Builders of small gas-discharge equipment need a mains-powered high-voltage DC supply that strikes a discharge and then holds its current steady. It sits inside their machine, on a flat plate, and runs continuously. Both electrodes are insulated from the frame. Two fixed output leads, plus and minus, go to them, and the discharge may spark over at any time. Fitters will open the supply for cleaning, so stored charge and reachable live parts matter.

The customers' cables are settled: a three-pole mains plug at 7.62 mm pitch, and a six-pole control plug at 5.08 mm whose 0 to 5 V signal sets the current. This is a mid-priced product: cost counts, but a failure stops a machine.

We assemble and test electronics, and have sheet-metal, welding, coating, machining and coil-winding capacity. Outside firms supply castings, mouldings, extrusions, ceramics, circuit boards, turned parts, rubber, labels and catalogue components.

| Item | Target or limit |
|---|---|
| Volume | 2,000 a year |
| Mains | 220 V AC ±10%, at most 650 W |
| Striking voltage | at least 30 kV, never above 40 kV |
| Running current | at least 20 mA at 18 kV |
| Size without plugs and leads | 250 wide x 320 long x 125 mm high |
| Mass | at most 4 kg |
| Surroundings | dry indoor air, -10 to 40 °C |
| Fixing | M4 screws into a flat plate, reached from above |
| Access | IP20: no 12 mm finger gets in |
| Stored mains charge | under 60 V within 2 minutes of unplugging |
| Pull on an output lead | 30 N |

## Design

**What the discharge asks for**

The gas may need 30 kV to strike, then runs at 18 kV. I rate the output at 26 mA, which is 18 kV x 26 mA = 468 W. The supply must therefore make a high voltage at almost no current, then a lower one at full current, and survive the jump between them. The rest follows from three things: insulation, heat and the 4 kg limit.

**Main choices**

| Question | Taken | Rejected, and why |
|---|---|---|
| Transformer frequency | 40 kHz on ferrite | 50 Hz on steel: turns times core area grows (40,000 x 0.16 T)/(50 x 1.5 T) = 85 times, hopeless in 4 kg |
| Output to earth | two modules, +17.4 and -17.4 kV | one 35 kV module: overloads a 30 kV lead and doubles the stress in the same insulation |
| Current limiting | primary and secondary on opposite core legs | windings over each other: each module then needs a separate choke |
| Insulation | cast epoxy | oil: needs a sealed tank and makes service messy |
| Module position | in line beside the board | side by side: 2 x 78 + 100 mm of board = 256 mm, over the 250 limit |
| Case metal | aluminium | steel: see "A case in a stray field" |

**Two modules that limit their own current**

A half bridge puts 155 V on each 27-turn primary. The secondary has 1,368 turns, a ratio of 50.7, and feeds a voltage doubler: 155 x 50.7 x 2 = 15.7 kV. Ringing in the leakage inductance lifts this further, so the control stops the drive at 17.4 kV a module. Leakage, estimated at 110 to 120 µH, then limits the running current.

The core leg is 17 mm in diameter. The weakest section is the yoke under its clamp notch, 17 x 12.5 mm. At 242 V mains, before any ringing, the flux there is 171/(4 x 40,000 x 27 x 0.000212) = 0.19 T.

The secondary sits in six grooves of 228 turns, so each groove holds 8.7/6 = 1.45 kV. Its copper starts at 13 mm radius. The cup's bore, at about 9.2 mm, needs an earthed conductive coat, which is not drawn; without it the air between bore and core would break down. At 19 kV, which allows for overshoot, the stress at the coat is 19/(9.2 x ln(13/9.2)) = 6.0 kV/mm for smooth cylinders. Winding corners see more, and their peak stress must be worked out before release. Four 1.2 kΩ surge resistors hold a spark to 38 kV/4.8 kΩ = 7.9 A.

The two modules are alike but for one clamp bar and the pads their wires are soldered to. The front one is turned round, so the cups' doubler ends stand 8 mm apart and the primaries lie at the outer ends.

Each core is clamped by two stainless M3 rods and laminate bars. Metal bars would heat in the leakage field. An earth strip under the lower yoke keeps core and rods from charging up.

**A case in a stray field**

The leakage that limits the current also reaches the case. I estimate 50 to 90 W of heating in steel and about 4 W in aluminium, still to be tested. Mass agrees: the case holds about 300 cm³ of sheet, so steel at the same gauges adds 1.6 kg and takes 3.1 kg to 4.7 kg.

The tray is a 1.5 mm base with 1.2 mm end panels and side rails spot-welded on. The thicker base takes the M4 clinch standoffs. Half-shears locate the welded lips, so no welding jig has to set their position. The base extends 10 mm beyond the cover on each side; an 8 mm M4 screw head in its slots clears the cover by 1 mm.

The cover is a U with ten screws. Its rear top pair stands at ±50 mm and its front pair at ±58.5 mm, so it fits only one way round and its vents stay at the back.

**Getting the heat out**

Losses are estimated at 52 W, 20 W of it in the heat sink. The sink's six fins offer 6 x 2 x 21 x 100 = 25,200 mm². In still air, at about 7 W/m²K, it would rise 113 K, so a fan is needed.

A 120 mm fan does not fit even at the height limit: 125 mm less base, cover and two panel bends leaves 117.5 mm of flat panel. A 92 mm fan does, and its 82.5 mm hole square is standard, so a spare is easy to find.

The fan blows out through 52 square holes, 2,550 mm² in all, about 2,000 mm² of it clear of the fan's hub. Air enters through 61 slots at the rear and rear sides, 5,370 mm², and passes along the fins.

**Bringing 17 kV through an earthed panel**

A grommet straight in the panel would put earthed metal 1.5 mm from the lead's surface. Instead each lead passes a glass-epoxy plate over a 25 mm opening, which moves the panel's edge 10.5 mm away. A cable tie behind the grommet stops a pull. P-clips on the front module's longer upper bar hold both leads inside.

**Materials and processes at 2,000 a year**

| Pieces | Material | Process and what it asks |
|---|---|---|
| Base, rails, panels, cover | aluminium 5052-H32 | turret punch, brake, powder coat; one bend radius, open corners, collars for threads |
| Heat sink | aluminium 6063-T6 | extruded, sawn, drilled; fin gaps over a third of their depth |
| Cup, bobbin, primary tube | PBT-GF30 V0 | injection moulded; draft, near-even walls |
| Core halves | MnZn ferrite | pressed, fired, ground; legs along the pressing axis |
| Windings | copper | machine wound |
| Potting | cast epoxy | vacuum poured; open top |
| Lead plates, clamp bars | G10 laminate | routed; round corners |
| Earth strip | stainless steel 304 | cut flat, tumbled |
| Boards | FR4 | etched, placed, soldered |
| Liner, labels | polyester film | die cut |

At this volume punching needs no dedicated press tools, while 4,000 of each moulding repay a small mould.

Bought parts include the fan, cables, semiconductors, thermostat, thermal pads, grommets, ties, clips, standoffs and fasteners.

**Order of assembly**

1. Press the standoffs into the base, weld on rails and panels, and coat. Press in the earth stud and lay the liner.
2. Fit lead plates, grommets and fan.
3. Screw the semiconductors to the sink, fit the board from below, solder, and lower the unit in.
4. Put secondary and doubler in each cup and pot them. Add core, primary and clamp, and screw the module to its standoffs.
5. Clip and tie the leads, connect the wires, close the cover and test.

**Check against the brief**

| Target | Verdict |
|---|---|
| 2,000 a year, mid-priced | processes suit the volume; not costed |
| At most 650 W | to be tested; 468 + 52 = 520 W expected |
| 30 to 40 kV | to be tested; the drive stops at 34.8 kV and overshoot may reach 2 x 19 = 38 kV, but at 198 V mains the turns alone give 28 kV and ringing must add the rest, or the secondary needs about 1,450 turns |
| 20 mA at 18 kV | to be tested at 198 V, since leakage is an estimate |
| Size | met: 220 x 283 x 112.2 mm over screw heads and labels |
| 4 kg | met: 3.1 kg calculated |
| -10 to 40 °C | to be tested; a thermostat stops the drive at 90 °C on the sink |
| M4 fixing | met: four slots outside the cover |
| IP20 | met: grille holes measure 9.9 mm corner to corner; lead plates and plug headers close the larger openings |
| Under 60 V in 2 minutes | to be tested; 1,120 µF, 20% over at worst, at 342 V needs a bleed of 51 kΩ or less |
| 30 N lead pull | to be tested; depends on the tie's grip on silicone |
| Safe to open | not shown: the main board needs a guard or a cover switch, neither in the model yet, and the modules' discharge time must be calculated |
| Customers' plugs, 0 to 5 V | panel windows suit 3 x 7.62 and 6 x 5.08 mm headers; mating and current control to be tested |

Some weak spots stay open. An unlit start at high mains may push the flux to about 0.27 T for a few cycles, which must be compared with the hot ferrite's saturation. More than some 20 strikes a second trips the protection; the buyer must say whether sparking gets that frequent. Neither electrode may be earthed. A failed module is replaced whole, and the open case needs its dust blown out.

design.py (build123d, millimetres) builds the pieces and their assembly, and ends with product, the parts list, where each made piece names the folder of its shop programs. Its other words: bodies: what moves as one, the first standing still; joins: how the copies of a body hold; joints: a tree, each at 0 in the pose drawn; after: joints that move first; flexible: thin and springy; order: each copy with the way it comes from, and how far; show: about six seconds of the product at work; along: threaded on before the wire is fixed; in_place: wound, tied or threaded where it sits; yearly: how many are made in a year; spec: the ratings, loads, sizes and flows of such a product; harnesses: wires and cables with their ends, holds and runs, cut to length. Part 1 of 2:

FILE: design.py
"""High-voltage DC plasma supply: 220 V mains in, 35 kV to strike, 26 mA at 18 kV running."""
import math

from build123d import *


# Case: aluminium, since steel would heat in the modules' leakage field
WIDTH, LENGTH, HEIGHT = 200, 280, 112
SHEET, BEND_R = 1.2, 1.2
BASE_T = 1.5  # takes the heads of the M4 clinch standoffs
CORNER = BEND_R + SHEET
FLANGE = 10
SEAM = 0.5
LIP = 13  # spot-weld flange of panels and rails
PANEL_W, PANEL_H = WIDTH - 2 * (SHEET + SEAM), HEIGHT - SHEET - BASE_T
PANEL_Z = BASE_T + PANEL_H / 2
RAIL_L, RAIL_H, RAIL_GAP = 240, 18, 0.3  # the gap takes both coats of powder
RAIL_X = WIDTH / 2 - SHEET - RAIL_GAP
PEG_D, PEG_H, PEG_INSET, PEG_SPOTS = 3.2, 0.7, 7.5, (-70, 70)  # half-shears locate the lips for welding
PEGS = [at for s in (-1, 1) for p in PEG_SPOTS
        for at in ((s * (RAIL_X - PEG_INSET), LENGTH / 2 + p), (p, LENGTH / 2 + s * (LENGTH / 2 - PEG_INSET)))]
M3, M3_CLEAR, NUT_H, COLLAR_H = 3, 3.4, 2.4, 1.1
CSK_DEPTH, HEAD_H = 0.8, 1  # undercut heads stay within the sheet
CASE_HEAD, FAN_HEAD, FAN_SCREW = 5.5, 7, 5
M4, M4_CLEAR = 4, 4.5
STANDOFF_D, POST_D = 4.2, 7.1  # clinch standoffs M3 and M4, drawn without their heads
STANDOFF_HOLE, POST_HOLE = 4.22, 7.14  # their standard mounting holes
TOP_X, TOP_Y = 58.5, 6
REAR_TOP_X = 50  # the cover fits one way round only
TOP_SCREWS = [(s * x, y) for x, y in ((TOP_X, TOP_Y), (REAR_TOP_X, LENGTH - TOP_Y)) for s in (-1, 1)]
SIDE_YS, SIDE_Z = [LENGTH / 2 + 100 * k for k in (-1, 0, 1)], 12
MOUNT_SLOT = (8, 4.5)  # for M4
MOUNTS = [(s * (WIDTH + FLANGE) / 2, y) for s in (-1, 1) for y in (60, LENGTH - 60)]
VENT, VENT_PITCH = (30, 3), 8
SIDE_VENTS = [(LENGTH - 24 - VENT_PITCH * k, z) for z in (42, 80) for k in range(10)]
REAR_VENTS = [(VENT_PITCH * k, 80) for k in range(-10, 11)]
BRIDGE_L, BRIDGE_W, BRIDGE_H = 24, 4, 2.9  # for cable ties
BRIDGES = [(33, 42), (33, 110)]

# Output panel, as (x, z)
FAN_X, FAN_Z = -47.5, 50.5
FAN_S, FAN_T, FAN_P, FAN_HOLE, FAN_FLANGE = 92, 25, 82.5, 4.3, 4  # standard 92 x 25 frame
FAN_BORE, FAN_HUB, FAN_FOIL, FAN_STRUT, FAN_BLADES = 88.2, 37, 31, 3, 7
FAN_SCREWS = [(FAN_X + i * FAN_P / 2, FAN_Z + k * FAN_P / 2) for i in (-1, 1) for k in (-1, 1)]
GRILLE_HOLE, GRILLE_PITCH, GRILLE_ROWS = 7, 10, (4, 6, 8, 8, 8, 8, 6, 4)
GRILLE = [(FAN_X + (i - (n - 1) / 2) * GRILLE_PITCH, FAN_Z + (row - 3.5) * GRILLE_PITCH)
          for row, n in enumerate(GRILLE_ROWS) for i in range(n)]
PORT_X, PLUS_Z, MINUS_Z, PORT_D = 49.5, 80, 30, 25
PORTS = [(PORT_X, PLUS_Z), (PORT_X, MINUS_Z)]
PLATE_S, PLATE_T, PLATE_R = 34, 1.5, 3
PLATE_P = 22
PLATE_SCREWS = [(x + i * PLATE_P / 2, z + k * PLATE_P / 2) for x, z in PORTS for i in (-1, 1) for k in (-1, 1)]
GROMMET_D, GROMMET_HOLE, GROMMET_LIP, LEAD_D = 10.5, 7, 1.8, 4
TIE_W, TIE_HEAD = 2.5, 4.7
TIE_Y = SHEET + PLATE_T + GROMMET_LIP + TIE_HEAD / 2
EARTH_SCREW = (89, 9.5)

FILM, SIGN_R = 0.2, 0.5
TAG, TAG_R, TAG_X = (30, 17.5), 2, 79
LARGE_SIGN, LARGE_SIGN_AT = 48, (63.5, 9)
SMALL_SIGN, SMALL_SIGN_AT = 40, (-45.5, 17.5)

# Main board and heat sink
PCB, PCB_HOLE = 1.6, 3.2
BOARD_X, BOARD_Y, BOARD_W, BOARD_L, BOARD_Z = -40, 159.5, 100, 235, 10
BOARD_TOP = BOARD_Z + PCB
BOARD_SCREWS = [(BOARD_X + s * 43, y) for s in (-1, 1) for y in (47, 155, 263)] + [(BOARD_X, 258)]
EARTH_PAD, EARTH_HOLE = (-56, 252), 2.15
LINER_T, LINER_W, LINER_L, LINER_Y, LINER_HOLE = 0.25, 80, 224, 154, 6
SINK_X, SINK_Y, SINK_L = -52, 102, 100
SPINE, SPINE_Z, FOOT_W, FOOT_H, FOOT_X = 6, 4, 16, 6, -12
FINS, FIN_T, FIN_L, FIN_PITCH = 6, 2.4, 21, 10
SINK_SCREWS = [(SINK_X + FOOT_X, SINK_Y + s * 18) for s in (-1, 1)]
RECTIFIER_Y, FET_YS, THERMOSTAT_Y, DEVICE_Z, LEG_HOLE = 67, (97, 127), 146, 19, 1.7
DEVICE_YS = (RECTIFIER_Y, *FET_YS, THERMOSTAT_Y)
PAD_T, FET_T, FET_PITCH = 0.3, 5, 5.45  # TO-247
RECTIFIER_T, RECTIFIER_PITCH = 3.5, 5.08  # GBU
THERMOSTAT_T, THERMOSTAT_PITCH = 4.5, 5.08  # TO-220
FET_X, RECTIFIER_X, THERMOSTAT_X = SINK_X + PAD_T + FET_T / 2, SINK_X + RECTIFIER_T / 2, SINK_X + THERMOSTAT_T / 2

# Input panel, as (x, z)
MAINS_X, CONTROL_X, BUTTON_X, LAMP_X = -67.5, -16.5, -44.5, 6
WINDOWS = [(MAINS_X, 25, 11), (CONTROL_X, 34.5, 12.5)]  # pluggable headers, 3 x 7.62 and 6 x 5.08
WINDOW_SILL = BOARD_TOP - 0.6
EARTH_STUD = (-25, 48)
REAR_HOLES = {6.5: [(BUTTON_X, BOARD_TOP + 4)], 4.5: [(LAMP_X, BOARD_TOP + 6)], M4: [EARTH_STUD]}
LUG_T, PLAIN_T, WASHER_T = 0.8, 0.8, 0.5  # toothed and spring washers are drawn flat

# High-voltage module, about the secondary's leg with z = 0 under the cup
LEG_D, LEG_PITCH, LEG_H, YOKE_H = 17, 46, 25, 14
DRAFT = 0.5
CUP_R, CUP_END, CUP_CORNER, CUP_H, CUP_WALL, CUP_FLOOR = 26, 59, 4, 49, 2.5, 2.5
CUP_BORE, CUP_TUBE = 9.2, 11.2  # radii at the floor
EAR_X, EAR_YS, EAR_W = 33.5, (4, -50), 11
RIB_X, RIB_W, RIB_L, RIB_H = 13.5, 1.5, 30, 5
KEY_X, KEY_Y, KEY_L, KEY_H = (LEG_D + RIB_W) / 2 + 0.25, 15, 20, 4
POT_LEVEL = CUP_H - 1
GROOVES, GROOVE_PITCH, WEB, WEB_TIP, BOBBIN_END = 6, 5.5, 1.5, 1.2, 3.5
BOBBIN_H, BOBBIN_BORE = GROOVES * GROOVE_PITCH + 2 * BOBBIN_END, CUP_TUBE + 0.15
ROOT_R, COIL_R, WEB_R, CROSSOVER = 13, 16, 19, 4
TUBE_D, TUBE_H, CHEEK_D, LEAD_SLOT = 21, 48, 31, 6
PRIMARY_D, PRIMARY_H, WRAP_T = 28, 22, 0.3
PRIMARY_Z = (TUBE_H - PRIMARY_H) / 2
DOUBLER_W, DOUBLER_L, DOUBLER_R, DOUBLER_Y = 50, 38, 3, -39
DOUBLER_PADS = {"J1": (21.5, -1), "J2": (-21.5, -1), "J3": (0, 11.5), "J4": (0, 2.5),  # plus, minus, the secondary's start and finish
                "J5": (22.5, -7.4), "J6": (-22.5, -7.4)}  # the bleeder's taps, near plus and near minus
# Mirrored about the board's middle
DIODE_AT, DISC_AT, SURGE_AT, CLAMP_AT, BLEEDER_AT = (12.5, 16), (13.5, 8), (9.5, -3.5), (21.5, -4.6), (0, -13.8)
DIODE_PITCH, DISC_PITCH, SURGE_PITCH, BLEEDER_PITCH = 20, 10, 7.62, 45.72
DIODE_BODY, DISC_BODY, BLEEDER_BODY = (4.2, 15), (18, 9), (9, 38)  # across and long
DISC_H, SURGE_D, SURGE_L, CLAMP_BODY = 20, 9, 20, (2.6, 1.5, 1.2)
PRIMARY_TURNS, SECONDARY_TURNS, PRIMARY_VOLTS, PRIMARY_AMPS, HERTZ = 27, 1368, 155, 4, 40000
OUTPUT_AMPS, MODULE_KV = 0.026, 19  # 17.4 kV and the overshoot of an unlit start
BAR_W, BAR_T, BAR_R, BAR_X, NOTCH_W, NOTCH_H = 10, 4, 2, 22, 10.4, 1.5
STRIP_W, STRIP_T, ROD_L = 7, 0.5, 95
LOWER_SEAT, UPPER_SEAT = NOTCH_H - YOKE_H - STRIP_T, 2 * LEG_H + YOKE_H - NOTCH_H  # the bars' inner faces
CLIP_X, CLIP_REACH, CLIP_T, CLIP_LEGS = 31, 10, 1.2, 2.6  # nylon P-clip for a 4 mm lead
BAR_HOLES = [(-BAR_X, M3_CLEAR), (BAR_X, M3_CLEAR)]
LEAD_BAR_HOLES = [*BAR_HOLES, (CLIP_X + CLIP_REACH, M4_CLEAR)]
STRIP_HOLES = (-EAR_X, -BAR_X, BAR_X)
MODULE_X, MODULE_Z = 48, 25
MODULES = [Location((MODULE_X, 214, MODULE_Z)), Location((MODULE_X, 83, MODULE_Z), (0, 0, 180))]  # plus, minus
MODULE_SCREWS = [tuple((m * Pos(s * EAR_X, y)).position)[:2] for m in MODULES for s in (1, -1) for y in EAR_YS]
CLAMPS, PRIMARIES = [[Pos((m * Pos(0, y)).position) for m in MODULES] for y in (LEG_PITCH / 2, LEG_PITCH)]
STRIP_SCREWS, STRIP_Z = [(MODULE_X - EAR_X, c.position.Y) for c in CLAMPS], MODULE_Z + LOWER_SEAT
CLIPS = [CLAMPS[1] * Pos(CLIP_X, 0, UPPER_SEAT + BAR_T / 2) * Rot(X=a) * Pos(Z=BAR_T / 2) for a in (0, 180)]  # over and under the bar

# The hank of leads, undone for use: an oval, and each turn's offset (outward, forward) under the binding and at 180, 270 and 360 degrees
HANK_AT, HANK_LONG, HANK_SHORT = Vector(0, -43, 49), Vector(28, 20, 20), Vector(-7, -24, 31)
RED_TURNS = [[(4, 4), (14, 4), (3, 12), (5, 7)], [(0, 4), (3, 16), (-1, 17), (1, 9)],
             [(-4, 4), (-7, 1), (-5, -5), (2, -2)], [(-4, -4), (16, -18), (-8, -8), (-8, -1)], [(-4, 0)]]
BLACK_TURNS = [[(4, -4), (15, -8), (9, -7), (10, -2)], [(4, 0), (4, 3), (8, 6), (6, -2)],
               [(0, 0), (-1, 0), (-1, 6), (6, -6)], [(0, -4), (13, -1), (5, -1), (0, -15)]]
BINDING_R, BINDING_TURNS, BINDING_FROM, BINDING_TO = 10, 7, 60, 120

UP = (Align.CENTER, Align.CENTER, Align.MIN)
DOWN = (Align.CENTER, Align.CENTER, Align.MAX)
FRONT, BACK, LEFT, RIGHT, ABOVE, BELOW = (0, -1, 0), (0, 1, 0), (-1, 0, 0), (1, 0, 0), (0, 0, 1), (0, 0, -1)


def channel(width, depth, t=SHEET, r=BEND_R):
    """Section of a bent U: its back on the x axis, its legs toward +y."""
    with BuildSketch() as section:
        for inset, mode in ((0, Mode.ADD), (t, Mode.SUBTRACT)):
            with Locations((0, depth)):
                RectangleRounded(width - 2 * inset, 2 * (depth - inset), r + t - inset, mode=mode)
        split(bisect_by=Plane.XZ.offset(-depth))
    return section.sketch


def collar():
    """Extruded collar of a tapped M3 hole, standing on the sheet's inner face."""
    with BuildPart() as part:
        with Locations((0, 0, SHEET)):
            Cylinder((M3 + SHEET) / 2, COLLAR_H, align=UP)
    return part.part


def make_base():
    with BuildPart() as base:
        with BuildSketch():
            Rectangle(WIDTH + 2 * FLANGE, LENGTH, align=(Align.CENTER, Align.MIN))
            with Locations(MOUNTS):
                SlotOverall(*MOUNT_SLOT, rotation=90, mode=Mode.SUBTRACT)
            with Locations(BOARD_SCREWS + STRIP_SCREWS):
                Circle(STANDOFF_HOLE / 2, mode=Mode.SUBTRACT)
            with Locations(MODULE_SCREWS):
                Circle(POST_HOLE / 2, mode=Mode.SUBTRACT)
        extrude(amount=BASE_T)
        for z, mode in ((BASE_T, Mode.ADD), (0, Mode.SUBTRACT)):
            with Locations([(*at, z) for at in PEGS]):
                Cylinder(PEG_D / 2, PEG_H, align=UP, mode=mode)
            with BuildSketch(*[Plane((x, y, z), (0, 1, 0), (1, 0, 0)) for x, y in BRIDGES]):
                Trapezoid(BRIDGE_L, BRIDGE_H, 45, align=(Align.CENTER, Align.MIN))
            extrude(amount=BRIDGE_W / 2, both=True, mode=mode)
    return base.part


def make_side_rail():  # the tray's side wall
    with BuildPart() as rail:
        with BuildSketch(Plane.XZ):
            with Locations((LIP, 0)):
                add(channel(2 * LIP, RAIL_H))
            split(bisect_by=Plane.YZ.offset(LIP), keep=Keep.BOTTOM)
        extrude(amount=RAIL_L / 2, both=True)
        with Locations(Plane.YZ), Locations([(y - LENGTH / 2, SIDE_Z - BASE_T) for y in SIDE_YS]):
            add(collar())
            Hole(M3 / 2)
        with Locations([(PEG_INSET, y, SHEET) for y in PEG_SPOTS]):
            Hole(M3_CLEAR / 2, SHEET)
    return rail.part


def end_panel(top_x):
    """A shallow pan: its face on y = 0, four lips toward +y."""
    with BuildPart() as pan:
        with BuildSketch(Plane.XY.offset(PANEL_Z)):
            add(channel(PANEL_W, LIP))
        extrude(amount=PANEL_H / 2 - CORNER, both=True)
        with BuildSketch(Plane((0, 0, PANEL_Z), (0, 0, -1), (1, 0, 0))):
            add(channel(PANEL_H, LIP))
        extrude(amount=PANEL_W / 2 - CORNER, both=True)
        with Locations([Location((x, TOP_Y, HEIGHT - SHEET), (180, 0, 0)) for x in (-top_x, top_x)]):
            add(collar())
            Cylinder(M3 / 2, SHEET + COLLAR_H, align=UP, mode=Mode.SUBTRACT)
        with Locations([(x, PEG_INSET, BASE_T + SHEET) for x in PEG_SPOTS]):
            Hole(M3_CLEAR / 2, SHEET)
    return pan.part


def make_output_panel():
    with BuildPart() as panel:
        add(end_panel(TOP_X))
        with BuildSketch(Plane.XZ):
            with Locations(GRILLE):
                Rectangle(GRILLE_HOLE, GRILLE_HOLE)
            with Locations(PORTS):
                Circle(PORT_D / 2)
            with Locations(PLATE_SCREWS):
                Circle(M3_CLEAR / 2)
        extrude(amount=-SHEET, mode=Mode.SUBTRACT)
        with Locations(Plane.XZ):
            with Locations(FAN_SCREWS):
                CounterSinkHole(FAN_HEAD / 2 - CSK_DEPTH, FAN_HEAD / 2, SHEET, 90)
            with Locations(Pos(*EARTH_SCREW) * Rot(X=180)):
                add(collar())
                Hole(M3 / 2)
    return panel.part


def make_input_panel():
    with BuildPart() as panel:
        add(end_panel(REAR_TOP_X), rotation=(0, 0, 180))
        with BuildSketch(Plane.XZ):
            with Locations(REAR_VENTS):
                SlotOverall(*VENT, rotation=90)
            for x, width, height in WINDOWS:
                with Locations((x, WINDOW_SILL)):
                    Rectangle(width, height, align=(Align.CENTER, Align.MIN))
            for d, places in REAR_HOLES.items():
                with Locations(places):
                    Circle(d / 2)
        extrude(amount=SHEET, mode=Mode.SUBTRACT)
    return panel.part


def make_cover():
    with BuildPart() as cover:
        with BuildSketch(Plane((0, 0, HEIGHT), (1, 0, 0), (0, 1, 0))):
            add(channel(WIDTH, HEIGHT - BASE_T - SEAM))
        extrude(amount=LENGTH)
        with BuildSketch(Plane.YZ):
            with Locations(SIDE_VENTS):
                SlotOverall(*VENT, rotation=90)
        extrude(amount=WIDTH / 2, both=True, mode=Mode.SUBTRACT)
        with Locations(cover_screws()):
            CounterSinkHole(CASE_HEAD / 2 - CSK_DEPTH, CASE_HEAD / 2, SHEET, 90)
    return cover.part


def cover_screws():
    sides = [Location((s * WIDTH / 2, y, SIDE_Z), (0, 90 * s, 0)) for s in (-1, 1) for y in SIDE_YS]
    return [Pos(x, y, HEIGHT) for x, y in TOP_SCREWS] + sides


def make_lead_plate():
    with BuildPart() as plate:
        with BuildSketch():
            RectangleRounded(PLATE_S, PLATE_S, PLATE_R)
        extrude(amount=-PLATE_T)
        Hole(GROMMET_HOLE / 2)
        with GridLocations(PLATE_P, PLATE_P, 2, 2):
            Hole(M3_CLEAR / 2)
    return plate.part


def make_polarity_label():
    with BuildPart() as label:
        with BuildSketch():
            RectangleRounded(*TAG, TAG_R)
        extrude(amount=FILM)
    return label.part


def hazard_label(side):
    with BuildPart() as label:
        with BuildSketch() as outline:
            Triangle(a=side, b=side, c=side, align=(Align.CENTER, Align.MIN))
            fillet(outline.vertices(), SIGN_R)
        extrude(amount=FILM)
    return label.part


def make_large_hazard_label():
    return hazard_label(LARGE_SIGN)


def make_small_hazard_label():
    return hazard_label(SMALL_SIGN)


def make_liner():
    with BuildPart() as liner:
        with BuildSketch():
            with Locations((BOARD_X, LINER_Y)):
                Rectangle(LINER_W, LINER_L)
            with Locations(BOARD_SCREWS[-1]):
                Circle(LINER_HOLE / 2, mode=Mode.SUBTRACT)
        extrude(amount=LINER_T)
    return liner.part


def make_main_board():
    with BuildPart() as board:
        with BuildSketch():
            with Locations((BOARD_X, BOARD_Y)):
                Rectangle(BOARD_W, BOARD_L)
        extrude(amount=PCB)
        with Locations(BOARD_SCREWS + SINK_SCREWS):
            Hole(PCB_HOLE / 2)
        with Locations(EARTH_PAD):
            Hole(EARTH_HOLE / 2)
        for at, pitch, legs in (*[((FET_X, y), FET_PITCH, 3) for y in FET_YS], ((RECTIFIER_X, RECTIFIER_Y), RECTIFIER_PITCH, 4),
                                ((THERMOSTAT_X, THERMOSTAT_Y), THERMOSTAT_PITCH, 2)):
            with Locations(at), GridLocations(0, pitch, 1, legs):
                Hole(LEG_HOLE / 2)
    return board.part


def make_heat_sink():
    with BuildPart() as sink:
        with BuildSketch(Plane.XZ) as profile:
            with Locations((0, SPINE_Z)):  # the spine stands clear of the devices' pads
                Rectangle(SPINE, FINS * FIN_PITCH + FIN_T, align=(Align.MAX, Align.MIN))
            with Locations([(0, SPINE_Z + FIN_PITCH * (k + 1)) for k in range(FINS)]):
                Rectangle(SPINE + FIN_L, FIN_T, align=(Align.MAX, Align.MIN))
            with Locations((FOOT_X, FOOT_H / 2)):
                Rectangle(FOOT_W, FOOT_H)
            fillet(profile.vertices(), 0.8)
        extrude(amount=SINK_L / 2, both=True)
        with Locations([(FOOT_X, y - SINK_Y) for _, y in SINK_SCREWS]):
            Cylinder(M3 / 2, FOOT_H, align=UP, mode=Mode.SUBTRACT)
        with Locations(Plane.YZ), Locations([(y - SINK_Y, DEVICE_Z) for y in DEVICE_YS]):
            Hole(M3 / 2, SPINE)
    return sink.part


def make_core_half(leg=LEG_H):
    with BuildPart() as core:
        with BuildSketch():
            with Locations((0, LEG_PITCH / 2)):
                SlotCenterToCenter(LEG_PITCH, LEG_D, rotation=90)
        extrude(amount=-YOKE_H)
        with Locations((0, 0), (0, LEG_PITCH)):
            Cylinder(LEG_D / 2, leg, align=UP)
        with Locations((0, LEG_PITCH / 2, -YOKE_H)):
            Box(LEG_D, NOTCH_W, NOTCH_H, align=UP, mode=Mode.SUBTRACT)
    return core.part


def clamp_bar(holes):
    """Lies across a yoke, in its notch. Laminate, since metal would heat in the leakage field."""
    first, last = holes[0][0], holes[-1][0]
    with BuildPart() as bar:
        with BuildSketch():
            with Locations(((first + last) / 2, 0)):
                RectangleRounded(last - first + BAR_W, BAR_W, BAR_R)
        extrude(amount=-BAR_T)
        for x, d in holes:
            with Locations((x, 0)):
                Hole(d / 2)
    return bar.part


def make_core_bar():
    return clamp_bar(BAR_HOLES)


def make_lead_bar():  # a core bar that also anchors both leads
    return clamp_bar(LEAD_BAR_HOLES)


def make_earth_strip():  # pinched under the lower yoke and the rods' nuts, so that none of them can charge up
    with BuildPart() as strip:
        with BuildSketch():
            with Locations(((BAR_X - EAR_X) / 2, 0)):
                SlotCenterToCenter(BAR_X + EAR_X, STRIP_W)
        extrude(amount=STRIP_T)
        with Locations([(x, 0) for x in STRIP_HOLES]):
            Hole(M3_CLEAR / 2)
    return strip.part


def cup_plan(wall=0):
    with BuildSketch() as plan:
        with Locations((0, -CUP_END - wall)):
            Rectangle(2 * (CUP_R + wall), CUP_END + wall, align=(Align.CENTER, Align.MIN))
        Circle(CUP_R + wall)
        fillet(plan.vertices().group_by(Axis.Y)[0], CUP_CORNER + wall)
    return plan.sketch


def cup_room(level):
    """The cup's inside, from its floor up to a level."""
    with BuildPart() as room:
        with BuildSketch(Plane.XY.offset(CUP_FLOOR)):
            add(cup_plan())
        extrude(amount=level - CUP_FLOOR, taper=-DRAFT)
        with BuildSketch(Plane.XY.offset(CUP_FLOOR)):
            Circle(CUP_TUBE)
        extrude(amount=CUP_H, taper=DRAFT, mode=Mode.SUBTRACT)
        fillet(room.faces().sort_by(Axis.Z)[0].outer_wire().edges(), 1)
        with BuildSketch(Plane.XY.offset(CUP_FLOOR)):  # ribs that carry the doubler
            with Locations((-RIB_X, DOUBLER_Y), (RIB_X, DOUBLER_Y)):
                Rectangle(RIB_W, RIB_L)
        extrude(amount=RIB_H, taper=1, mode=Mode.SUBTRACT)
    return room.part


def make_cup():
    with BuildPart() as cup:
        extrude(cup_plan(CUP_WALL), CUP_H, taper=DRAFT)
        with BuildSketch():
            with Locations([(0, y) for y in EAR_YS]):
                SlotCenterToCenter(2 * EAR_X, EAR_W)
        extrude(amount=CUP_FLOOR, taper=1)
        with BuildSketch():  # keys on both sides of the lower yoke
            with Locations((-KEY_X, KEY_Y), (KEY_X, KEY_Y)):
                Rectangle(RIB_W, KEY_L)
        extrude(amount=-KEY_H, taper=1)
        add(cup_room(CUP_H), mode=Mode.SUBTRACT)
        with BuildSketch():
            Circle(CUP_BORE)
        extrude(amount=CUP_H, taper=DRAFT, mode=Mode.SUBTRACT)
        with Locations([(s * EAR_X, y) for s in (-1, 1) for y in EAR_YS]):
            Hole(M4_CLEAR / 2)
    return cup.part


def webs(root, rim, heights, gap):
    """A former's walls, with a gap toward -y where the wire crosses."""
    with BuildPart() as walls:
        with BuildSketch(Plane.XZ):
            with Locations([(0, z) for z in heights]):
                Polygon((root - 1, -WEB / 2), (rim, -WEB_TIP / 2), (rim, WEB_TIP / 2), (root - 1, WEB / 2), align=None)
        revolve()
        with BuildSketch():
            with Locations((0, -root - 0.4)):
                Trapezoid(gap, rim - root, 85, align=(Align.CENTER, Align.MAX))
        extrude(amount=max(heights) + WEB, mode=Mode.SUBTRACT)
    return walls.part


def former(root, bore, height, walls):
    with BuildPart() as tube:
        Cylinder(root, height, align=UP)
        add(walls)
        with BuildSketch():
            Circle(bore)
        extrude(amount=height, taper=DRAFT, mode=Mode.SUBTRACT)
    return tube.part


def bobbin_webs():
    return webs(ROOT_R, WEB_R, [BOBBIN_END + GROOVE_PITCH * k for k in range(GROOVES + 1)], CROSSOVER)


def make_bobbin():
    return former(ROOT_R, BOBBIN_BORE, BOBBIN_H, bobbin_webs())


def make_secondary():
    with BuildPart() as coil:
        with BuildSketch(Plane.XY.offset(BOBBIN_END)):
            Circle(COIL_R)
            Circle(ROOT_R, mode=Mode.SUBTRACT)
        extrude(amount=GROOVES * GROOVE_PITCH)
        add(bobbin_webs(), mode=Mode.SUBTRACT)
    return coil.part


def make_doubler_board():
    with BuildPart() as board:
        with BuildSketch():
            RectangleRounded(DOUBLER_W, DOUBLER_L, DOUBLER_R)
        extrude(amount=PCB)
        with Locations(DOUBLER_PADS["J1"], DOUBLER_PADS["J2"]):
            Hole(0.8)
    return board.part


def doubler_parts():
    """The diodes, capacitors and resistors that the resin flows round."""
    with BuildPart() as parts:
        for at, (d, length) in ((DIODE_AT, DIODE_BODY), (BLEEDER_AT, BLEEDER_BODY)):
            with Locations((*at, PCB + 0.3 + d / 2)):
                Cylinder(d / 2, length, rotation=(0, 90, 0))
        for at, size in ((DISC_AT, (*DISC_BODY, DISC_H)), (CLAMP_AT, CLAMP_BODY)):  # drawn as blocks
            with Locations((*at, PCB)):
                Box(*size, align=UP)
        with Locations((*SURGE_AT, PCB + 0.8)):
            Cylinder(SURGE_D / 2, SURGE_L, align=UP)
        for x, y, z, pitch in ((*DIODE_AT, 2 * PCB, DIODE_PITCH), (*BLEEDER_AT, 2 * PCB, BLEEDER_PITCH), (*DISC_AT, 2 * PCB, DISC_PITCH),
                               (SURGE_AT[0] + SURGE_PITCH / 2, SURGE_AT[1], SURGE_L + 4.2, SURGE_PITCH)):
            with Locations((x, y, z)):  # the leads
                Box(pitch + 0.8, 0.8, 0.8)
                with GridLocations(pitch, 0, 2, 1):
                    Box(0.8, 0.8, z + 1.2, align=DOWN)
        mirror(about=Plane.YZ)
    return parts.part


def make_potting():
    with BuildPart() as resin:
        add(cup_room(POT_LEVEL))
        with Locations((0, 0, CUP_FLOOR + BOBBIN_END)):
            Cylinder(COIL_R, GROOVES * GROOVE_PITCH, align=UP, mode=Mode.SUBTRACT)
        with Locations((0, 0, CUP_FLOOR)):
            Cylinder(ROOT_R, BOBBIN_H, align=UP, mode=Mode.SUBTRACT)
            add(bobbin_webs(), mode=Mode.SUBTRACT)
        with Locations((0, DOUBLER_Y, CUP_FLOOR + RIB_H)):
            add([make_doubler_board(), doubler_parts()], mode=Mode.SUBTRACT)
    return resin.part


def ring(outside, bore, height):
    with BuildPart() as part:
        Cylinder(outside / 2, height, align=UP)
        Hole(bore / 2)
    return part.part


def make_primary_tube():
    cheeks = webs(TUBE_D / 2, CHEEK_D / 2, (PRIMARY_Z - WEB / 2, PRIMARY_Z + PRIMARY_H + WEB / 2), LEAD_SLOT)
    return former(TUBE_D / 2, CUP_BORE, TUBE_H, cheeks)


def make_primary():
    return ring(PRIMARY_D, TUBE_D, PRIMARY_H)


def make_primary_wrap():  # polyester tape over the winding and the joints of its leads
    return ring(PRIMARY_D + 2 * WRAP_T, PRIMARY_D, PRIMARY_H)


# Bought parts
def make_fan_hub_foil():
    with BuildPart() as foil:  # closes the bearing
        Cylinder(FAN_FOIL / 2, FILM, align=UP)
    return foil.part


def make_fan_frame():
    with BuildPart() as frame:
        with BuildSketch(Plane.XY, Plane.XY.offset(FAN_T - FAN_FLANGE)):
            RectangleRounded(FAN_S, FAN_S, 4)
        extrude(amount=FAN_FLANGE)
        Cylinder(FAN_S / 2 - 0.2, FAN_T, align=UP)
        Hole(FAN_BORE / 2)
        Cylinder(FAN_HUB / 2, FAN_STRUT, align=UP)
        with PolarLocations(0, 2, 45, 180):
            Box(FAN_BORE + 1, 4, FAN_STRUT, align=UP)
        add(make_fan_hub_foil(), mode=Mode.SUBTRACT)
        with GridLocations(FAN_P, FAN_P, 2, 2):
            Hole(FAN_HOLE / 2)
    return frame.part


def make_fan_rotor():
    low, high, tip = FAN_STRUT + 0.4, FAN_T - 0.5, FAN_BORE / 2 - 1.2
    with BuildPart() as blade:
        for r, lean, half in ((FAN_HUB / 2 - 3, 48, 12.5), (tip + 2, 28, 20)):
            chord = Vector(0, 1, 0).rotate(Axis.X, lean)
            with BuildSketch(Plane((r, 0, (low + high) / 2), chord, (1, 0, 0))):
                with BuildLine():
                    ThreePointArc((-half, 0), (0, half / 7 + 1.1), (half, 0))
                    ThreePointArc((half, 0), (0, half / 7), (-half, 0))
                make_face()
        loft()
        Cylinder(tip, high, align=UP, mode=Mode.INTERSECT)
    with BuildPart() as rotor:
        with Locations((0, 0, low)):
            Cylinder(FAN_HUB / 2, high - low, align=UP)
        fillet(rotor.edges().group_by(Axis.Z)[-1], 1.5)
        with PolarLocations(0, FAN_BLADES):
            add(blade.part)
    return rotor.part


def make_grommet():
    with BuildPart() as grommet:
        with Locations((0, 0, 0), (0, 0, -PLATE_T - GROMMET_LIP)):
            Cylinder(GROMMET_D / 2, GROMMET_LIP, align=UP)
        rims = grommet.edges().filter_by(GeomType.CIRCLE).sort_by(Axis.Z)
        fillet([rims[0], rims[-1]], 1.5)
        Cylinder(GROMMET_HOLE / 2, PLATE_T, align=DOWN)
        Hole(LEAD_D / 2)
    return grommet.part


def make_cable_tie():
    with BuildPart() as tie:
        Cylinder(LEAD_D / 2 + 1, TIE_W)
        with Locations((LEAD_D / 2 + 2.2, 0)):
            Box(3.6, 4.5, TIE_HEAD)
            with Locations((0.6, 0)):
                Box(2.4, 2.5, TIE_W + 0.4, mode=Mode.SUBTRACT)
        Hole(LEAD_D / 2)
    return tie.part


def make_lead_clip():
    """Its lower leg on z = 0, the lead along y above the origin, the screw toward +x."""
    loop, bend, end = (LEAD_D + CLIP_T) / 2, 1 + CLIP_T / 2, CLIP_REACH + BAR_W / 2
    axis, leg = loop + CLIP_T / 2, CLIP_LEGS - CLIP_T / 2
    fall = math.degrees(math.asin((axis - leg - bend) / (loop + bend)))
    knee = polar(loop + bend, fall)[0]
    with BuildPart() as clip:
        with BuildLine(Plane.XZ):
            Line((end, CLIP_T / 2), (0, CLIP_T / 2))
            CenterArc((0, axis), loop, -90, -270 - fall)
            CenterArc((knee, leg + bend), bend, 180 - fall, 90 + fall)
            Line((knee, leg), (end, leg))
        with BuildSketch(Plane((end, 0, CLIP_T / 2), BACK, LEFT)):
            Rectangle(BAR_W, CLIP_T)
        sweep()
        with Locations((CLIP_REACH, 0)):
            Hole(2.2)
        fillet(clip.edges().filter_by(Axis.Z).group_by(Axis.X)[-1], 4)
    return clip.part


def power_device(width, height, thick, hole_from_top, pins, pitch):
    """Its back on z = 0, its screw hole at the origin, its legs toward -y."""
    with BuildPart() as device:
        with Locations((0, hole_from_top - height / 2)):
            Box(width, height, thick, align=UP)
        with Locations((0, 0, thick / 2)), GridLocations(pitch, 0, pins, 1):
            Box(1.2, DEVICE_Z + PCB + 1.5, 0.6, align=(Align.CENTER, Align.MAX, Align.CENTER))
        Hole(1.8)
    return device.part


def make_thermal_pad():
    with BuildPart() as pad:
        with Locations((0, -3.5)):
            Box(22, 27, PAD_T, align=UP)
        Hole(PCB_HOLE / 2)
    return pad.part


def cross_recess(size):
    with BuildPart() as recess:
        with BuildSketch(Plane.XZ, Plane.YZ):
            Polygon((-size / 2, 0), (-size / 8, -size / 2), (size / 8, -size / 2), (size / 2, 0), align=None)
        extrude(amount=size / 9, both=True)
    return recess.part


def pan_screw(length, d=M3, head=5.6, height=2.4):  # ISO 7045
    with BuildPart() as screw:
        Cylinder(head / 2, height, align=UP)
        fillet(screw.edges().sort_by(Axis.Z)[-1], 0.55 * height)
        Cylinder(d / 2, length, align=DOWN)
        with Locations((0, 0, height)):
            add(cross_recess(d), mode=Mode.SUBTRACT)
    return screw.part


def countersunk_screw(d, head, length):
    with BuildPart() as screw:
        Cone(head / 2 - HEAD_H, head / 2, HEAD_H, align=DOWN)
        Cylinder(d / 2, length, align=DOWN)
        add(cross_recess(0.55 * head), mode=Mode.SUBTRACT)
    return screw.part


def nut(d, flats, height):  # ISO 4032, ISO 10511
    with BuildPart() as part:
        with BuildSketch():
            RegularPolygon(flats / 2, 6, major_radius=False)
        extrude(amount=height)
        Hole(d / 2)
    return part.part


def rod(d, length, align):
    with BuildPart() as part:
        Cylinder(d / 2, length, align=align)
    return part.part


def facing_front(x, z, y=0):
    return Location((x, y, z), (90, 0, 0))


def on_sink(y, off=0):
    return Plane.YZ.location * Pos(y, BOARD_TOP + DEVICE_Z, SINK_X + off)

if __name__ == "__main__":
    rail, plate, grommet, tie, tag = make_side_rail(), make_lead_plate(), make_grommet(), make_cable_tie(), make_polarity_label()
    core, cup, bobbin, secondary, potting = make_core_half(), make_cup(), make_bobbin(), make_secondary(), make_potting()
    doubler, tube, primary, clip, pad = make_doubler_board(), make_primary_tube(), make_primary(), make_lead_clip(), make_thermal_pad()
    wrap, bar, strip = make_primary_wrap(), make_core_bar(), make_earth_strip()
    fet = power_device(15.9, 20.9, FET_T, 6.2, 3, FET_PITCH)
    rectifier = power_device(22, 18.5, RECTIFIER_T, 4, 4, RECTIFIER_PITCH)
    thermostat = power_device(10, 15.5, THERMOSTAT_T, 3, 2, THERMOSTAT_PITCH)
    m3x6, m3x8, m3x10, m3_nut = pan_screw(6), pan_screw(8), pan_screw(10), nut(M3, 5.5, NUT_H)
    case_screw, fan_screw = countersunk_screw(M3, CASE_HEAD, 6), countersunk_screw(FAN_SCREW, FAN_HEAD, 10)
    short_post, tall_post = ring(STANDOFF_D, M3, BOARD_Z), ring(POST_D, M4, MODULE_Z)
    m4x10, m3_spring, m4_spring = pan_screw(10, M4, 8, 3.1), ring(7, 3.2, WASHER_T), ring(9, 4.3, WASHER_T)
    m3_toothed, m4_washer, strip_post = ring(6, 3.2, WASHER_T), ring(9, 4.3, PLAIN_T), ring(STANDOFF_D, M3, STRIP_Z)
    core_rod, core_nut = rod(M3, ROD_L, DOWN), nut(M3, 5.5, 4)
    device_seats = [*[on_sink(y, PAD_T + FET_T) for y in FET_YS], on_sink(RECTIFIER_Y, RECTIFIER_T), on_sink(THERMOSTAT_Y, THERMOSTAT_T)]
    ear_seats = [Pos(*at, MODULE_Z + CUP_FLOOR) for at in MODULE_SCREWS]
    bar_ends = [c * Pos(x, 0) for c in CLAMPS for x, _ in BAR_HOLES]
    clip_seats = [c * Pos(CLIP_REACH, 0, CLIP_LEGS) for c in CLIPS]
    lug_y = LENGTH - SHEET - LUG_T
    assembly = Compound(children=[
        Pos() * make_base(),  # Base-1
        *[Pos(0, LENGTH / 2, BASE_T) * Rot(Z=a) * Pos(-RAIL_X, 0) * rail for a in (0, 180)],  # Side rail
        Pos() * make_output_panel(),  # Output panel-1
        Pos(0, LENGTH) * make_input_panel(),  # Input panel-1
        Pos() * make_cover(),  # Cover-1
        *[place * case_screw for place in cover_screws()],  # Cover screw
        facing_front(FAN_X, FAN_Z, SHEET) * Rot(X=180) * make_fan_frame(),  # Fan frame-1
        facing_front(FAN_X, FAN_Z, SHEET) * Rot(X=180) * make_fan_rotor(),  # Fan rotor-1
        facing_front(FAN_X, FAN_Z, SHEET) * Rot(X=180) * make_fan_hub_foil(),  # Fan hub foil-1
        *[facing_front(*at) * fan_screw for at in FAN_SCREWS],  # Fan screw
        *[facing_front(*at, SHEET) * plate for at in PORTS],  # Lead plate
        *[facing_front(*at, SHEET) * grommet for at in PORTS],  # Grommet
        *[facing_front(*at, TIE_Y) * tie for at in PORTS],  # Cable tie
        *[facing_front(*at) * m3x6 for at in PLATE_SCREWS],  # Plate screw
        *[facing_front(*at, SHEET + PLATE_T) * Rot(X=180) * m3_nut for at in PLATE_SCREWS],  # Plate nut
        facing_front(*EARTH_SCREW) * m3_toothed,  # Frame washer-1
        facing_front(*EARTH_SCREW, -WASHER_T) * m3x6,  # Frame screw-1
        facing_front(*EARTH_STUD, LENGTH) * rod(M4, 10, UP),  # Earth stud-1
        facing_front(*EARTH_STUD, lug_y) * ring(8, 4.3, WASHER_T),  # Earth washer-1
        facing_front(*EARTH_STUD, lug_y - WASHER_T) * nut(M4, 7, 3.2),  # Earth nut-1
        *[facing_front(TAG_X, z) * tag for _, z in PORTS],  # Polarity label
        Pos(*LARGE_SIGN_AT, HEIGHT) * make_large_hazard_label(),  # Large hazard label-1
        Pos(*SMALL_SIGN_AT, HEIGHT) * make_small_hazard_label(),  # Small hazard label-1
        *[Pos(*at) * short_post for at in BOARD_SCREWS],  # Board standoff
        *[Pos(*at) * tall_post for at in MODULE_SCREWS],  # Module standoff
        *[Pos(*at) * strip_post for at in STRIP_SCREWS],  # Strip standoff
        Pos(Z=BASE_T) * make_liner(),  # Liner-1
        Pos(Z=BOARD_Z) * make_main_board(),  # Main board-1
        *[Pos(*at, BOARD_TOP) * m3x6 for at in BOARD_SCREWS],  # Board screw
        Pos(SINK_X, SINK_Y, BOARD_TOP) * make_heat_sink(),  # Heat sink-1
        *[Pos(*at, BOARD_Z) * Rot(X=180) * m3x8 for at in SINK_SCREWS],  # Sink screw
        *[on_sink(y) * pad for y in FET_YS],  # Thermal pad
        *[on_sink(y, PAD_T) * fet for y in FET_YS],  # MOSFET
        on_sink(RECTIFIER_Y) * rectifier,  # Rectifier-1
        on_sink(THERMOSTAT_Y) * thermostat,  # Thermostat-1
        *[seat * m3_spring for seat in device_seats],  # Device washer
        *[seat * Pos(Z=WASHER_T) * m3x10 for seat in device_seats],  # Device screw
        *[m * half * core for m in MODULES for half in (Pos(), Pos(Z=2 * LEG_H) * Rot(Y=180))],  # Core half
        *[c * Pos(Z=LOWER_SEAT) * strip for c in CLAMPS],  # Earth strip
        *[CLAMPS[k] * Pos(Z=z) * bar for k, z in ((0, LOWER_SEAT), (1, LOWER_SEAT), (0, UPPER_SEAT + BAR_T))],  # Core bar
        CLAMPS[1] * Pos(Z=UPPER_SEAT + BAR_T) * make_lead_bar(),  # Lead bar-1
        *[end * Pos(Z=LEG_H + 1 + ROD_L / 2) * core_rod for end in bar_ends],  # Core rod
        *[end * Pos(Z=z) * m3_nut for z in (LOWER_SEAT + STRIP_T, LOWER_SEAT - BAR_T - NUT_H) for end in bar_ends],  # Rod nut
        *[end * Pos(Z=UPPER_SEAT + BAR_T) * m3_spring for end in bar_ends],  # Core washer
        *[end * Pos(Z=UPPER_SEAT + BAR_T + WASHER_T) * core_nut for end in bar_ends],  # Core nut
        *[m * cup for m in MODULES],  # Cup
        *[m * Pos(Z=CUP_FLOOR) * bobbin for m in MODULES],  # Bobbin
        *[m * Pos(Z=CUP_FLOOR) * secondary for m in MODULES],  # Secondary
        *[m * Pos(0, DOUBLER_Y, CUP_FLOOR + RIB_H) * doubler for m in MODULES],  # Doubler board
        *[m * potting for m in MODULES],  # Potting
        *[p * Rot(Z=-90) * tube for p in PRIMARIES],  # Primary tube
        *[p * Pos(Z=PRIMARY_Z) * primary for p in PRIMARIES],  # Primary
        *[p * Pos(Z=PRIMARY_Z) * wrap for p in PRIMARIES],  # Primary wrap
        *[seat * m4_spring for seat in ear_seats],  # Module washer
        *[seat * Pos(Z=WASHER_T) * m4x10 for seat in ear_seats],  # Module screw
        *[Pos(*at, STRIP_Z + STRIP_T) * m3_toothed for at in STRIP_SCREWS],  # Strip washer
        *[Pos(*at, STRIP_Z + STRIP_T + WASHER_T) * m3x6 for at in STRIP_SCREWS],  # Strip screw
        *[c * clip for c in CLIPS],  # Lead clip
        *[seat * m4_washer for seat in clip_seats],  # Clip washer
        clip_seats[0] * Pos(Z=PLAIN_T) * pan_screw(20, M4, 8, 3.1),  # Clip screw-1
        clip_seats[1] * Pos(Z=PLAIN_T) * nut(M4, 7, 5),  # Clip nut-1
    ])


def copies(name, last, first=1):
    return [f"{name}-{k}" for k in range(first, last + 1)]


def put(names, way=ABOVE, travel=120):
    return {"put": [names] if isinstance(names, str) else names, "from": way, "travel": travel}


def module_joins(k):
    lower, upper = copies("Core half", 2 * k, 2 * k - 1)
    pairs = [("Secondary", "Bobbin"), ("Bobbin", "Cup"), ("Doubler board", "Cup"), ("Primary", "Primary tube"), ("Primary wrap", "Primary"),
             *[("Potting", potted) for potted in ("Cup", "Doubler board", "Bobbin", "Secondary")]]
    return [*[[f"{a}-{k}", f"{b}-{k}", "glue"] for a, b in pairs],  # the windings are held by varnish or resin
            *[[lower, other, "glue"] for other in (upper, f"Cup-{k}", f"Primary tube-{k}")]]


def module_steps(k):
    rods, inner_nuts, washers, nuts = [copies(name, 2 * k, 2 * k - 1) for name in ("Core rod", "Rod nut", "Core washer", "Core nut")]
    secondary, primary, wrap = [{"put": [f"{name}-{k}"], "in_place": "wound"} for name in ("Secondary", "Primary", "Primary wrap")]
    return [
        {"group": f"secondary {k}", "steps": [put(f"Bobbin-{k}"), secondary]},
        {"group": f"primary {k}", "steps": [put(f"Primary tube-{k}"), primary, wrap]},
        {"group": f"doubler {k}", "steps": [put(f"Doubler board-{k}")]},  # gets its lead, return and tap on the bench
        {"group": f"stirrup {k}", "steps": [put(rods), put(inner_nuts, BELOW), put(f"Earth strip-{k}", BELOW), put(f"Core bar-{k}", BELOW),
                                            put(copies("Rod nut", 2 * k + 4, 2 * k + 3), BELOW)]},
        {"group": f"module {k}", "steps": [
            put(f"Cup-{k}"), put(f"@secondary {k}"), put(f"@doubler {k}"), {"put": [f"Potting-{k}"], "in_place": "poured"},
            put(f"Core half-{2 * k - 1}", BELOW), put(f"@primary {k}"), put(f"Core half-{2 * k}"),
            put(f"@stirrup {k}", BELOW), put(("Core bar-3", "Lead bar-1")[k - 1]),
            put(washers), put(nuts)]}]  # tightened until the wave washers are flat


def in_module(k, *point):
    return (MODULES[k - 1] * Pos(*point)).position


def way_in_module(k, *way):
    return in_module(k, *way) - in_module(k, 0, 0)


def on_hank(angle, outward, forward):
    cos, sin = math.cos(math.radians(angle)), math.sin(math.radians(angle))
    axis = HANK_LONG.cross(HANK_SHORT).normalized()
    radial = (HANK_SHORT * cos - HANK_LONG * sin).cross(axis).normalized()
    return HANK_AT + HANK_LONG * cos + HANK_SHORT * sin + radial * outward + axis * forward


def hanked(turns):
    stations = [(360 * n + angle, Vector(offset)) for n, turn in enumerate(turns)
                for angle, offset in zip((BINDING_FROM, BINDING_TO, 180, 270, 360), turn[:1] + turn)]
    return [on_hank(angle, *tuple(p + (q - p) * (angle - a) / (b - a))[:2])
            for (a, p), (b, q) in zip(stations, stations[1:]) for angle in range(a, b, 30)]


def binding():
    """The black lead's end, wound round the hank."""
    steps = 8 * BINDING_TURNS + 2
    wraps = [(BINDING_FROM + (BINDING_TO - BINDING_FROM) * k / steps, *polar(BINDING_R, 135 + 45 * k)) for k in range(steps + 1)]
    onto = [(13, 13, -8), (23, 16, 5), (37, 6, 14), (55, -1, 11)]
    tail = [(122, 3, -10), (121, 10, -7), (114, 16, 0), (106, 14, 10), (94, 9, 15)]
    return [on_hank(*place) for place in onto + wraps + tail]


def output_lead(k, net, colour, to_clip, to_port, outside):
    """Potted into its module, gripped by a clip on the lead bar, stopped by a tie behind the grommet, and hanked outside."""
    x, z = PORTS[k - 1]
    grip = (CLIPS[k - 1] * Pos(Z=CLIP_T + LEAD_D / 2)).position
    hank = Spline((x, 0, z), (x, -0.5, z), *outside)
    count = round(hank.length / 5)
    *turns, tip = hank.positions([n / count for n in range(1, count + 1)])
    return {"name": f"{net.title()} lead", "after": f"Doubler board-{k}",
            "ends": {"doubler": {"board": f"Doubler board-{k}", "ref": f"J{k}"},
                     "electrode": {"by": "open", "at": tip, "out": (turns[-1] - tip).normalized()}},
            "holds": {"clip": {"by": f"Lead clip-{k}", "at": grip, "along": FRONT, "after": f"Lead clip-{k}"},
                      "tie": {"by": f"Cable tie-{k}", "at": (x, TIE_Y, z), "along": FRONT, "after": f"Cable tie-{k}"}},
            "runs": [["doubler", *to_clip, "clip", *to_port, "tie"], {"via": ["tie", *turns, "electrode"], "dressed": True}],
            "cables": [{"kind": f"1x0.5 silicone high-voltage wire 30 kV {colour}", "d": LEAD_D, "from": "doubler", "to": "electrode",
                        "cores": [[net, "1", "1", colour, OUTPUT_AMPS]]}]}


def secondary_ends(k):
    """Long enough to be soldered to the doubler while it is held over the cup."""
    way = way_in_module(k, *FRONT)
    low, high = [in_module(k, 0, -COIL_R, CUP_FLOOR + BOBBIN_END + GROOVE_PITCH * n) for n in (0.75, GROOVES - 0.5)]
    return {"name": f"Secondary ends {k}", "after": f"@secondary {k}",  # the winding's own wire in PTFE sleeves
            "ends": {"start": {"on": f"Secondary-{k}", "by": "lead", "at": low, "out": way},
                     "finish": {"on": f"Secondary-{k}", "by": "lead", "at": high, "out": way},
                     "diodes": {"board": f"Doubler board-{k}", "ref": "J3"}, "capacitors": {"board": f"Doubler board-{k}", "ref": "J4"}},
            "runs": [["start", 60, in_module(k, 10, -21, 22), in_module(k, 17, -19, 32), in_module(k, 6, -24, 28), "diodes"],
                     ["finish", 48, in_module(k, -3, -29, 39), "capacitors"]],
            "wires": [["START", "start.1", "diodes.1", "AWG30 PTFE white", 0.07],
                      ["FINISH", "finish.1", "capacitors.1", "AWG30 PTFE white", 0.07]]}


def primary_leads(k, ref, dab_y, to_dab, to_plug):
    at = (PRIMARIES[k - 1] * Pos(1 - PRIMARY_D / 2, 0, PRIMARY_Z + PRIMARY_H)).position
    return {"name": f"Primary leads {k}", "after": "Module screw-1",
            "ends": {"coil": {"on": f"Primary-{k}", "by": "lead", "at": at, "out": ABOVE, "row": BACK, "pitch": 2.5},
                     "plug": {"board": "Main board-1", "ref": ref}},
            "holds": {"dab": {"by": "glue", "on": f"Cup-{k}", "at": (MODULE_X - CUP_R - CUP_WALL - 2, dab_y, 66), "along": FRONT}},
            "runs": [{"via": ["coil", *to_dab, "dab", to_plug, "plug"], "cover": "twisted"}],
            "wires": [["MID", "coil.1", "plug.1", "AWG18 silicone white", PRIMARY_AMPS],
                      ["PRIMARY", "coil.2", "plug.2", "AWG18 silicone orange", PRIMARY_AMPS]]}


BLUE = "#4a9fbb paint"
FAN = "axial fan 92 x 92 x 25, 12 V, 87 m3/h"
STANDOFFS = copies("Board standoff", 7) + copies("Module standoff", 8) + copies("Strip standoff", 2)
DEVICES = ["Rectifier-1", *copies("MOSFET", 2), "Thermostat-1"]
MADE = {
    **{name: ("aluminium 5052-H32", BLUE) for name in ("Base", "Side rail", "Cover", "Output panel", "Input panel")},
    "Lead plate": ("G10 laminate", "#c4ad5c plastic"), "Liner": ("polyester film", "#e8e6dc plastic"),
    "Polarity label": ("polyester film", "#f8f8ec plastic"),
    "Large hazard label": ("polyester film", "#f8ea30 plastic"), "Small hazard label": ("polyester film", "#dcdc14 plastic"),
    "Main board": ("FR4", "green"), "Doubler board": ("FR4", "green"), "Heat sink": ("aluminium 6063-T6", "aluminium"),
    "Core half": ("ceramic ferrite MnZn", "#303032 ceramic"), "Cup": ("PBT-GF30 V0", "black plastic"),
    "Bobbin": ("PBT-GF30 V0", "white plastic"), "Potting": ("cast epoxy", "#4a2c1c plastic"),
    "Secondary": ("copper winding", "copper"), "Primary": ("copper winding", "copper"),
    "Primary tube": ("PBT-GF30 V0", "white plastic"), "Primary wrap": ("insulation winding", "#e0c040 plastic"),
    "Core bar": ("G10 laminate", "#c4ad5c plastic"), "Lead bar": ("G10 laminate", "#c4ad5c plastic"),
    "Earth strip": ("stainless steel 304", "stainless steel"),
}

product = {
    "name": "High-voltage DC plasma power supply",
    "yearly": 2000,
    "pieces": {
        **{name: {"folder": name.lower().replace(" ", "_"), "material": material, "finish": finish}
           for name, (material, finish) in MADE.items()},
        "Fan frame": {"bought": FAN, "material": "pbt, glass-filled", "finish": "black plastic", "grams": 50},
        "Fan rotor": {"bought": FAN, "material": "pbt, glass-filled", "finish": "dark grey plastic", "grams": 34},
        "Fan hub foil": {"bought": "self-adhesive sealing disc 31 mm, polyester", "material": "PET", "finish": "#c8d4d4 plastic", "grams": 0.2},
        "Grommet": {"bought": "rubber grommet for a 7 mm hole, 7 x 4, 1.5 mm panel", "material": "rubber", "finish": "black rubber",
                    "grams": 0.4, "flexible": True},
        "Cable tie": {"bought": "cable tie 2.5 x 100, nylon, 80 N", "material": "pa66", "finish": "white plastic",
                      "grams": 0.3, "flexible": True},
        "Lead clip": {"bought": "nylon P-clip 4 mm, 10 wide, M4, black", "material": "pa6", "finish": "black plastic",
                      "grams": 0.55, "flexible": True},
        "Thermostat": {"bought": "bimetal thermostat TO-220, 90 C, opens when hot, gold contacts", "material": "pps and copper",
                       "finish": "black plastic", "grams": 2},
        "MOSFET": {"bought": "N-channel MOSFET TO-247, 600 V 30 A", "material": "epoxy and copper", "finish": "black plastic", "grams": 6},
        "Rectifier": {"bought": "bridge rectifier GBU8K, 800 V 8 A", "material": "epoxy and copper", "finish": "black plastic", "grams": 4},
        "Thermal pad": {"bought": "insulating thermal pad TO-247, 4 kV", "material": "silicone", "finish": "grey rubber", "grams": 0.4},
        "Cover screw": {"bought": "undercut countersunk screw M3x6, head 5.5 x 1", "material": "steel", "finish": "nickel", "grams": 0.4,
                        "threads": [{"male": True, "d": M3, "pitch": 0.5, "from": [0, 0, -HEAD_H], "to": [0, 0, -6]}]},
        "Fan screw": {"bought": "countersunk self-tapping fan screw 5 x 10", "material": "steel", "finish": "nickel", "grams": 1.3,
                      "threads": [{"male": True, "d": FAN_SCREW, "pitch": -1.6, "from": [0, 0, -HEAD_H], "to": [0, 0, -10]}]},
        "Frame washer": {"bought": "toothed lock washer DIN 6797 M3", "material": "spring steel", "finish": "zinc steel", "grams": 0.1},
        "Strip washer": {"bought": "toothed lock washer DIN 6797 M3", "material": "spring steel", "finish": "zinc steel", "grams": 0.1},
        "Earth washer": {"bought": "toothed lock washer DIN 6797 M4", "material": "spring steel", "finish": "zinc steel", "grams": 0.1},
        "Frame screw": {"bought": "ISO7045 M3x6"}, "Plate screw": {"bought": "ISO7045 M3x6"}, "Board screw": {"bought": "ISO7045 M3x6"},
        "Sink screw": {"bought": "ISO7045 M3x8"}, "Module screw": {"bought": "ISO7045 M4x10"}, "Device screw": {"bought": "ISO7045 M3x10"},
        "Module washer": {"bought": "DIN137 M4"}, "Device washer": {"bought": "DIN137 M3"},
        "Plate nut": {"bought": "ISO4032 M3"}, "Earth nut": {"bought": "ISO4032 M4"}, "Earth stud": {"bought": "STUD M4x10"},
        "Core rod": {"bought": f"ROD M3x{ROD_L}", "material": "stainless steel 304", "finish": "stainless steel"},  # not magnetic
        "Rod nut": {"bought": "ISO4032 M3"}, "Core washer": {"bought": "DIN137 M3"}, "Core nut": {"bought": "ISO10511 M3"},
        "Clip screw": {"bought": "ISO7045 M4x20"}, "Clip washer": {"bought": "ISO7089 M4"}, "Clip nut": {"bought": "ISO10511 M4"},
        "Strip screw": {"bought": "ISO7045 M3x6"}, "Strip standoff": {"bought": f"STANDOFF M3x{STRIP_Z:g}"},
        "Board standoff": {"bought": f"STANDOFF M3x{BOARD_Z}"}, "Module standoff": {"bought": f"STANDOFF M4x{MODULE_Z}"},
    },
    "bodies": {"case": [], "rotor": ["Fan rotor-1"]},
    "joints": [{"name": "fan", "type": "hinge", "on": "case", "moves": "rotor", "at": [FAN_X, SHEET, FAN_Z], "axis": BACK}],
    "joins": [
        *[[c, "Base-1", "weld"] for c in ["Output panel-1", "Input panel-1", *copies("Side rail", 2)]],  # spot welds
        *[[c, "Base-1", "press"] for c in STANDOFFS],
        ["Earth stud-1", "Input panel-1", "press"],  # stud and standoffs are clinched: sheet flows into a groove
        *[[f"Grommet-{k}", f"Lead plate-{k}", "snap"] for k in (1, 2)],
        *[[c, "Main board-1", "solder"] for c in DEVICES],
        *[[c, "Output panel-1", "glue"] for c in copies("Polarity label", 2)],
        ["Large hazard label-1", "Cover-1", "glue"], ["Small hazard label-1", "Cover-1", "glue"], ["Liner-1", "Base-1", "glue"],
        ["Fan hub foil-1", "Fan frame-1", "glue"],  # the fan is bought with its foil on
        *module_joins(1), *module_joins(2),
    ],
    "order": [
        put("Base-1"), put(STANDOFFS, BELOW),
        put(copies("Side rail", 2)), put(["Output panel-1", "Input panel-1"]), put("Earth stud-1", BACK), put("Liner-1"),
        put(copies("Lead plate", 2), BACK, 30), put(copies("Grommet", 2), FRONT),
        put(copies("Plate screw", 8), FRONT), put(copies("Plate nut", 8), BACK, 20),
        put("Frame washer-1", FRONT), put("Frame screw-1", FRONT),
        {"group": "fan", "steps": [put(["Fan frame-1", "Fan rotor-1"]), put("Fan hub foil-1", FRONT)]},
        {"put": ["@fan"], "path": [[0, 13.5, 0], [0, 0, 120]]}, put(copies("Fan screw", 4), FRONT),
        {"group": "inverter", "steps": [
            put("Heat sink-1"), put(copies("Thermal pad", 2), RIGHT), put(DEVICES, RIGHT),  # a comb holds their legs while they are screwed down
            put(copies("Device washer", 4), RIGHT), put(copies("Device screw", 4), RIGHT),
            put("Main board-1", BELOW), put(copies("Sink screw", 2), BELOW)]},
        {"put": ["@inverter"], "path": [[0, 0, 0.4], [0, -3.4, 0], [0, 0, 3], [0, -12, 0], [0, 0, 120]]}, put(copies("Board screw", 7)),
        *module_steps(1), *module_steps(2),
        {"put": ["@module 1"], "path": [[0, -10, 0], [0, 0, 120]]}, put("@module 2"),
        put(copies("Strip washer", 2)), put(copies("Strip screw", 2)), put(copies("Module washer", 8)), put(copies("Module screw", 8)),
        put("Lead clip-1"), put("Clip washer-1"), put("Clip screw-1"),
        put("Lead clip-2", BELOW, 15), put("Clip washer-2", BELOW, 15), put("Clip nut-1", BELOW, 15),
        {"put": copies("Cable tie", 2), "in_place": "tied"},  # each is pulled tight on its lead, but both are drawn alike
        put("Earth washer-1", FRONT, 15), put("Earth nut-1", FRONT, 15),
        put("Cover-1"), put(copies("Cover screw", 4)), put(copies("Cover screw", 7, 5), LEFT), put(copies("Cover screw", 10, 8), RIGHT),
        put(["Large hazard label-1", "Small hazard label-1"]), put(copies("Polarity label", 2), FRONT),
    ],
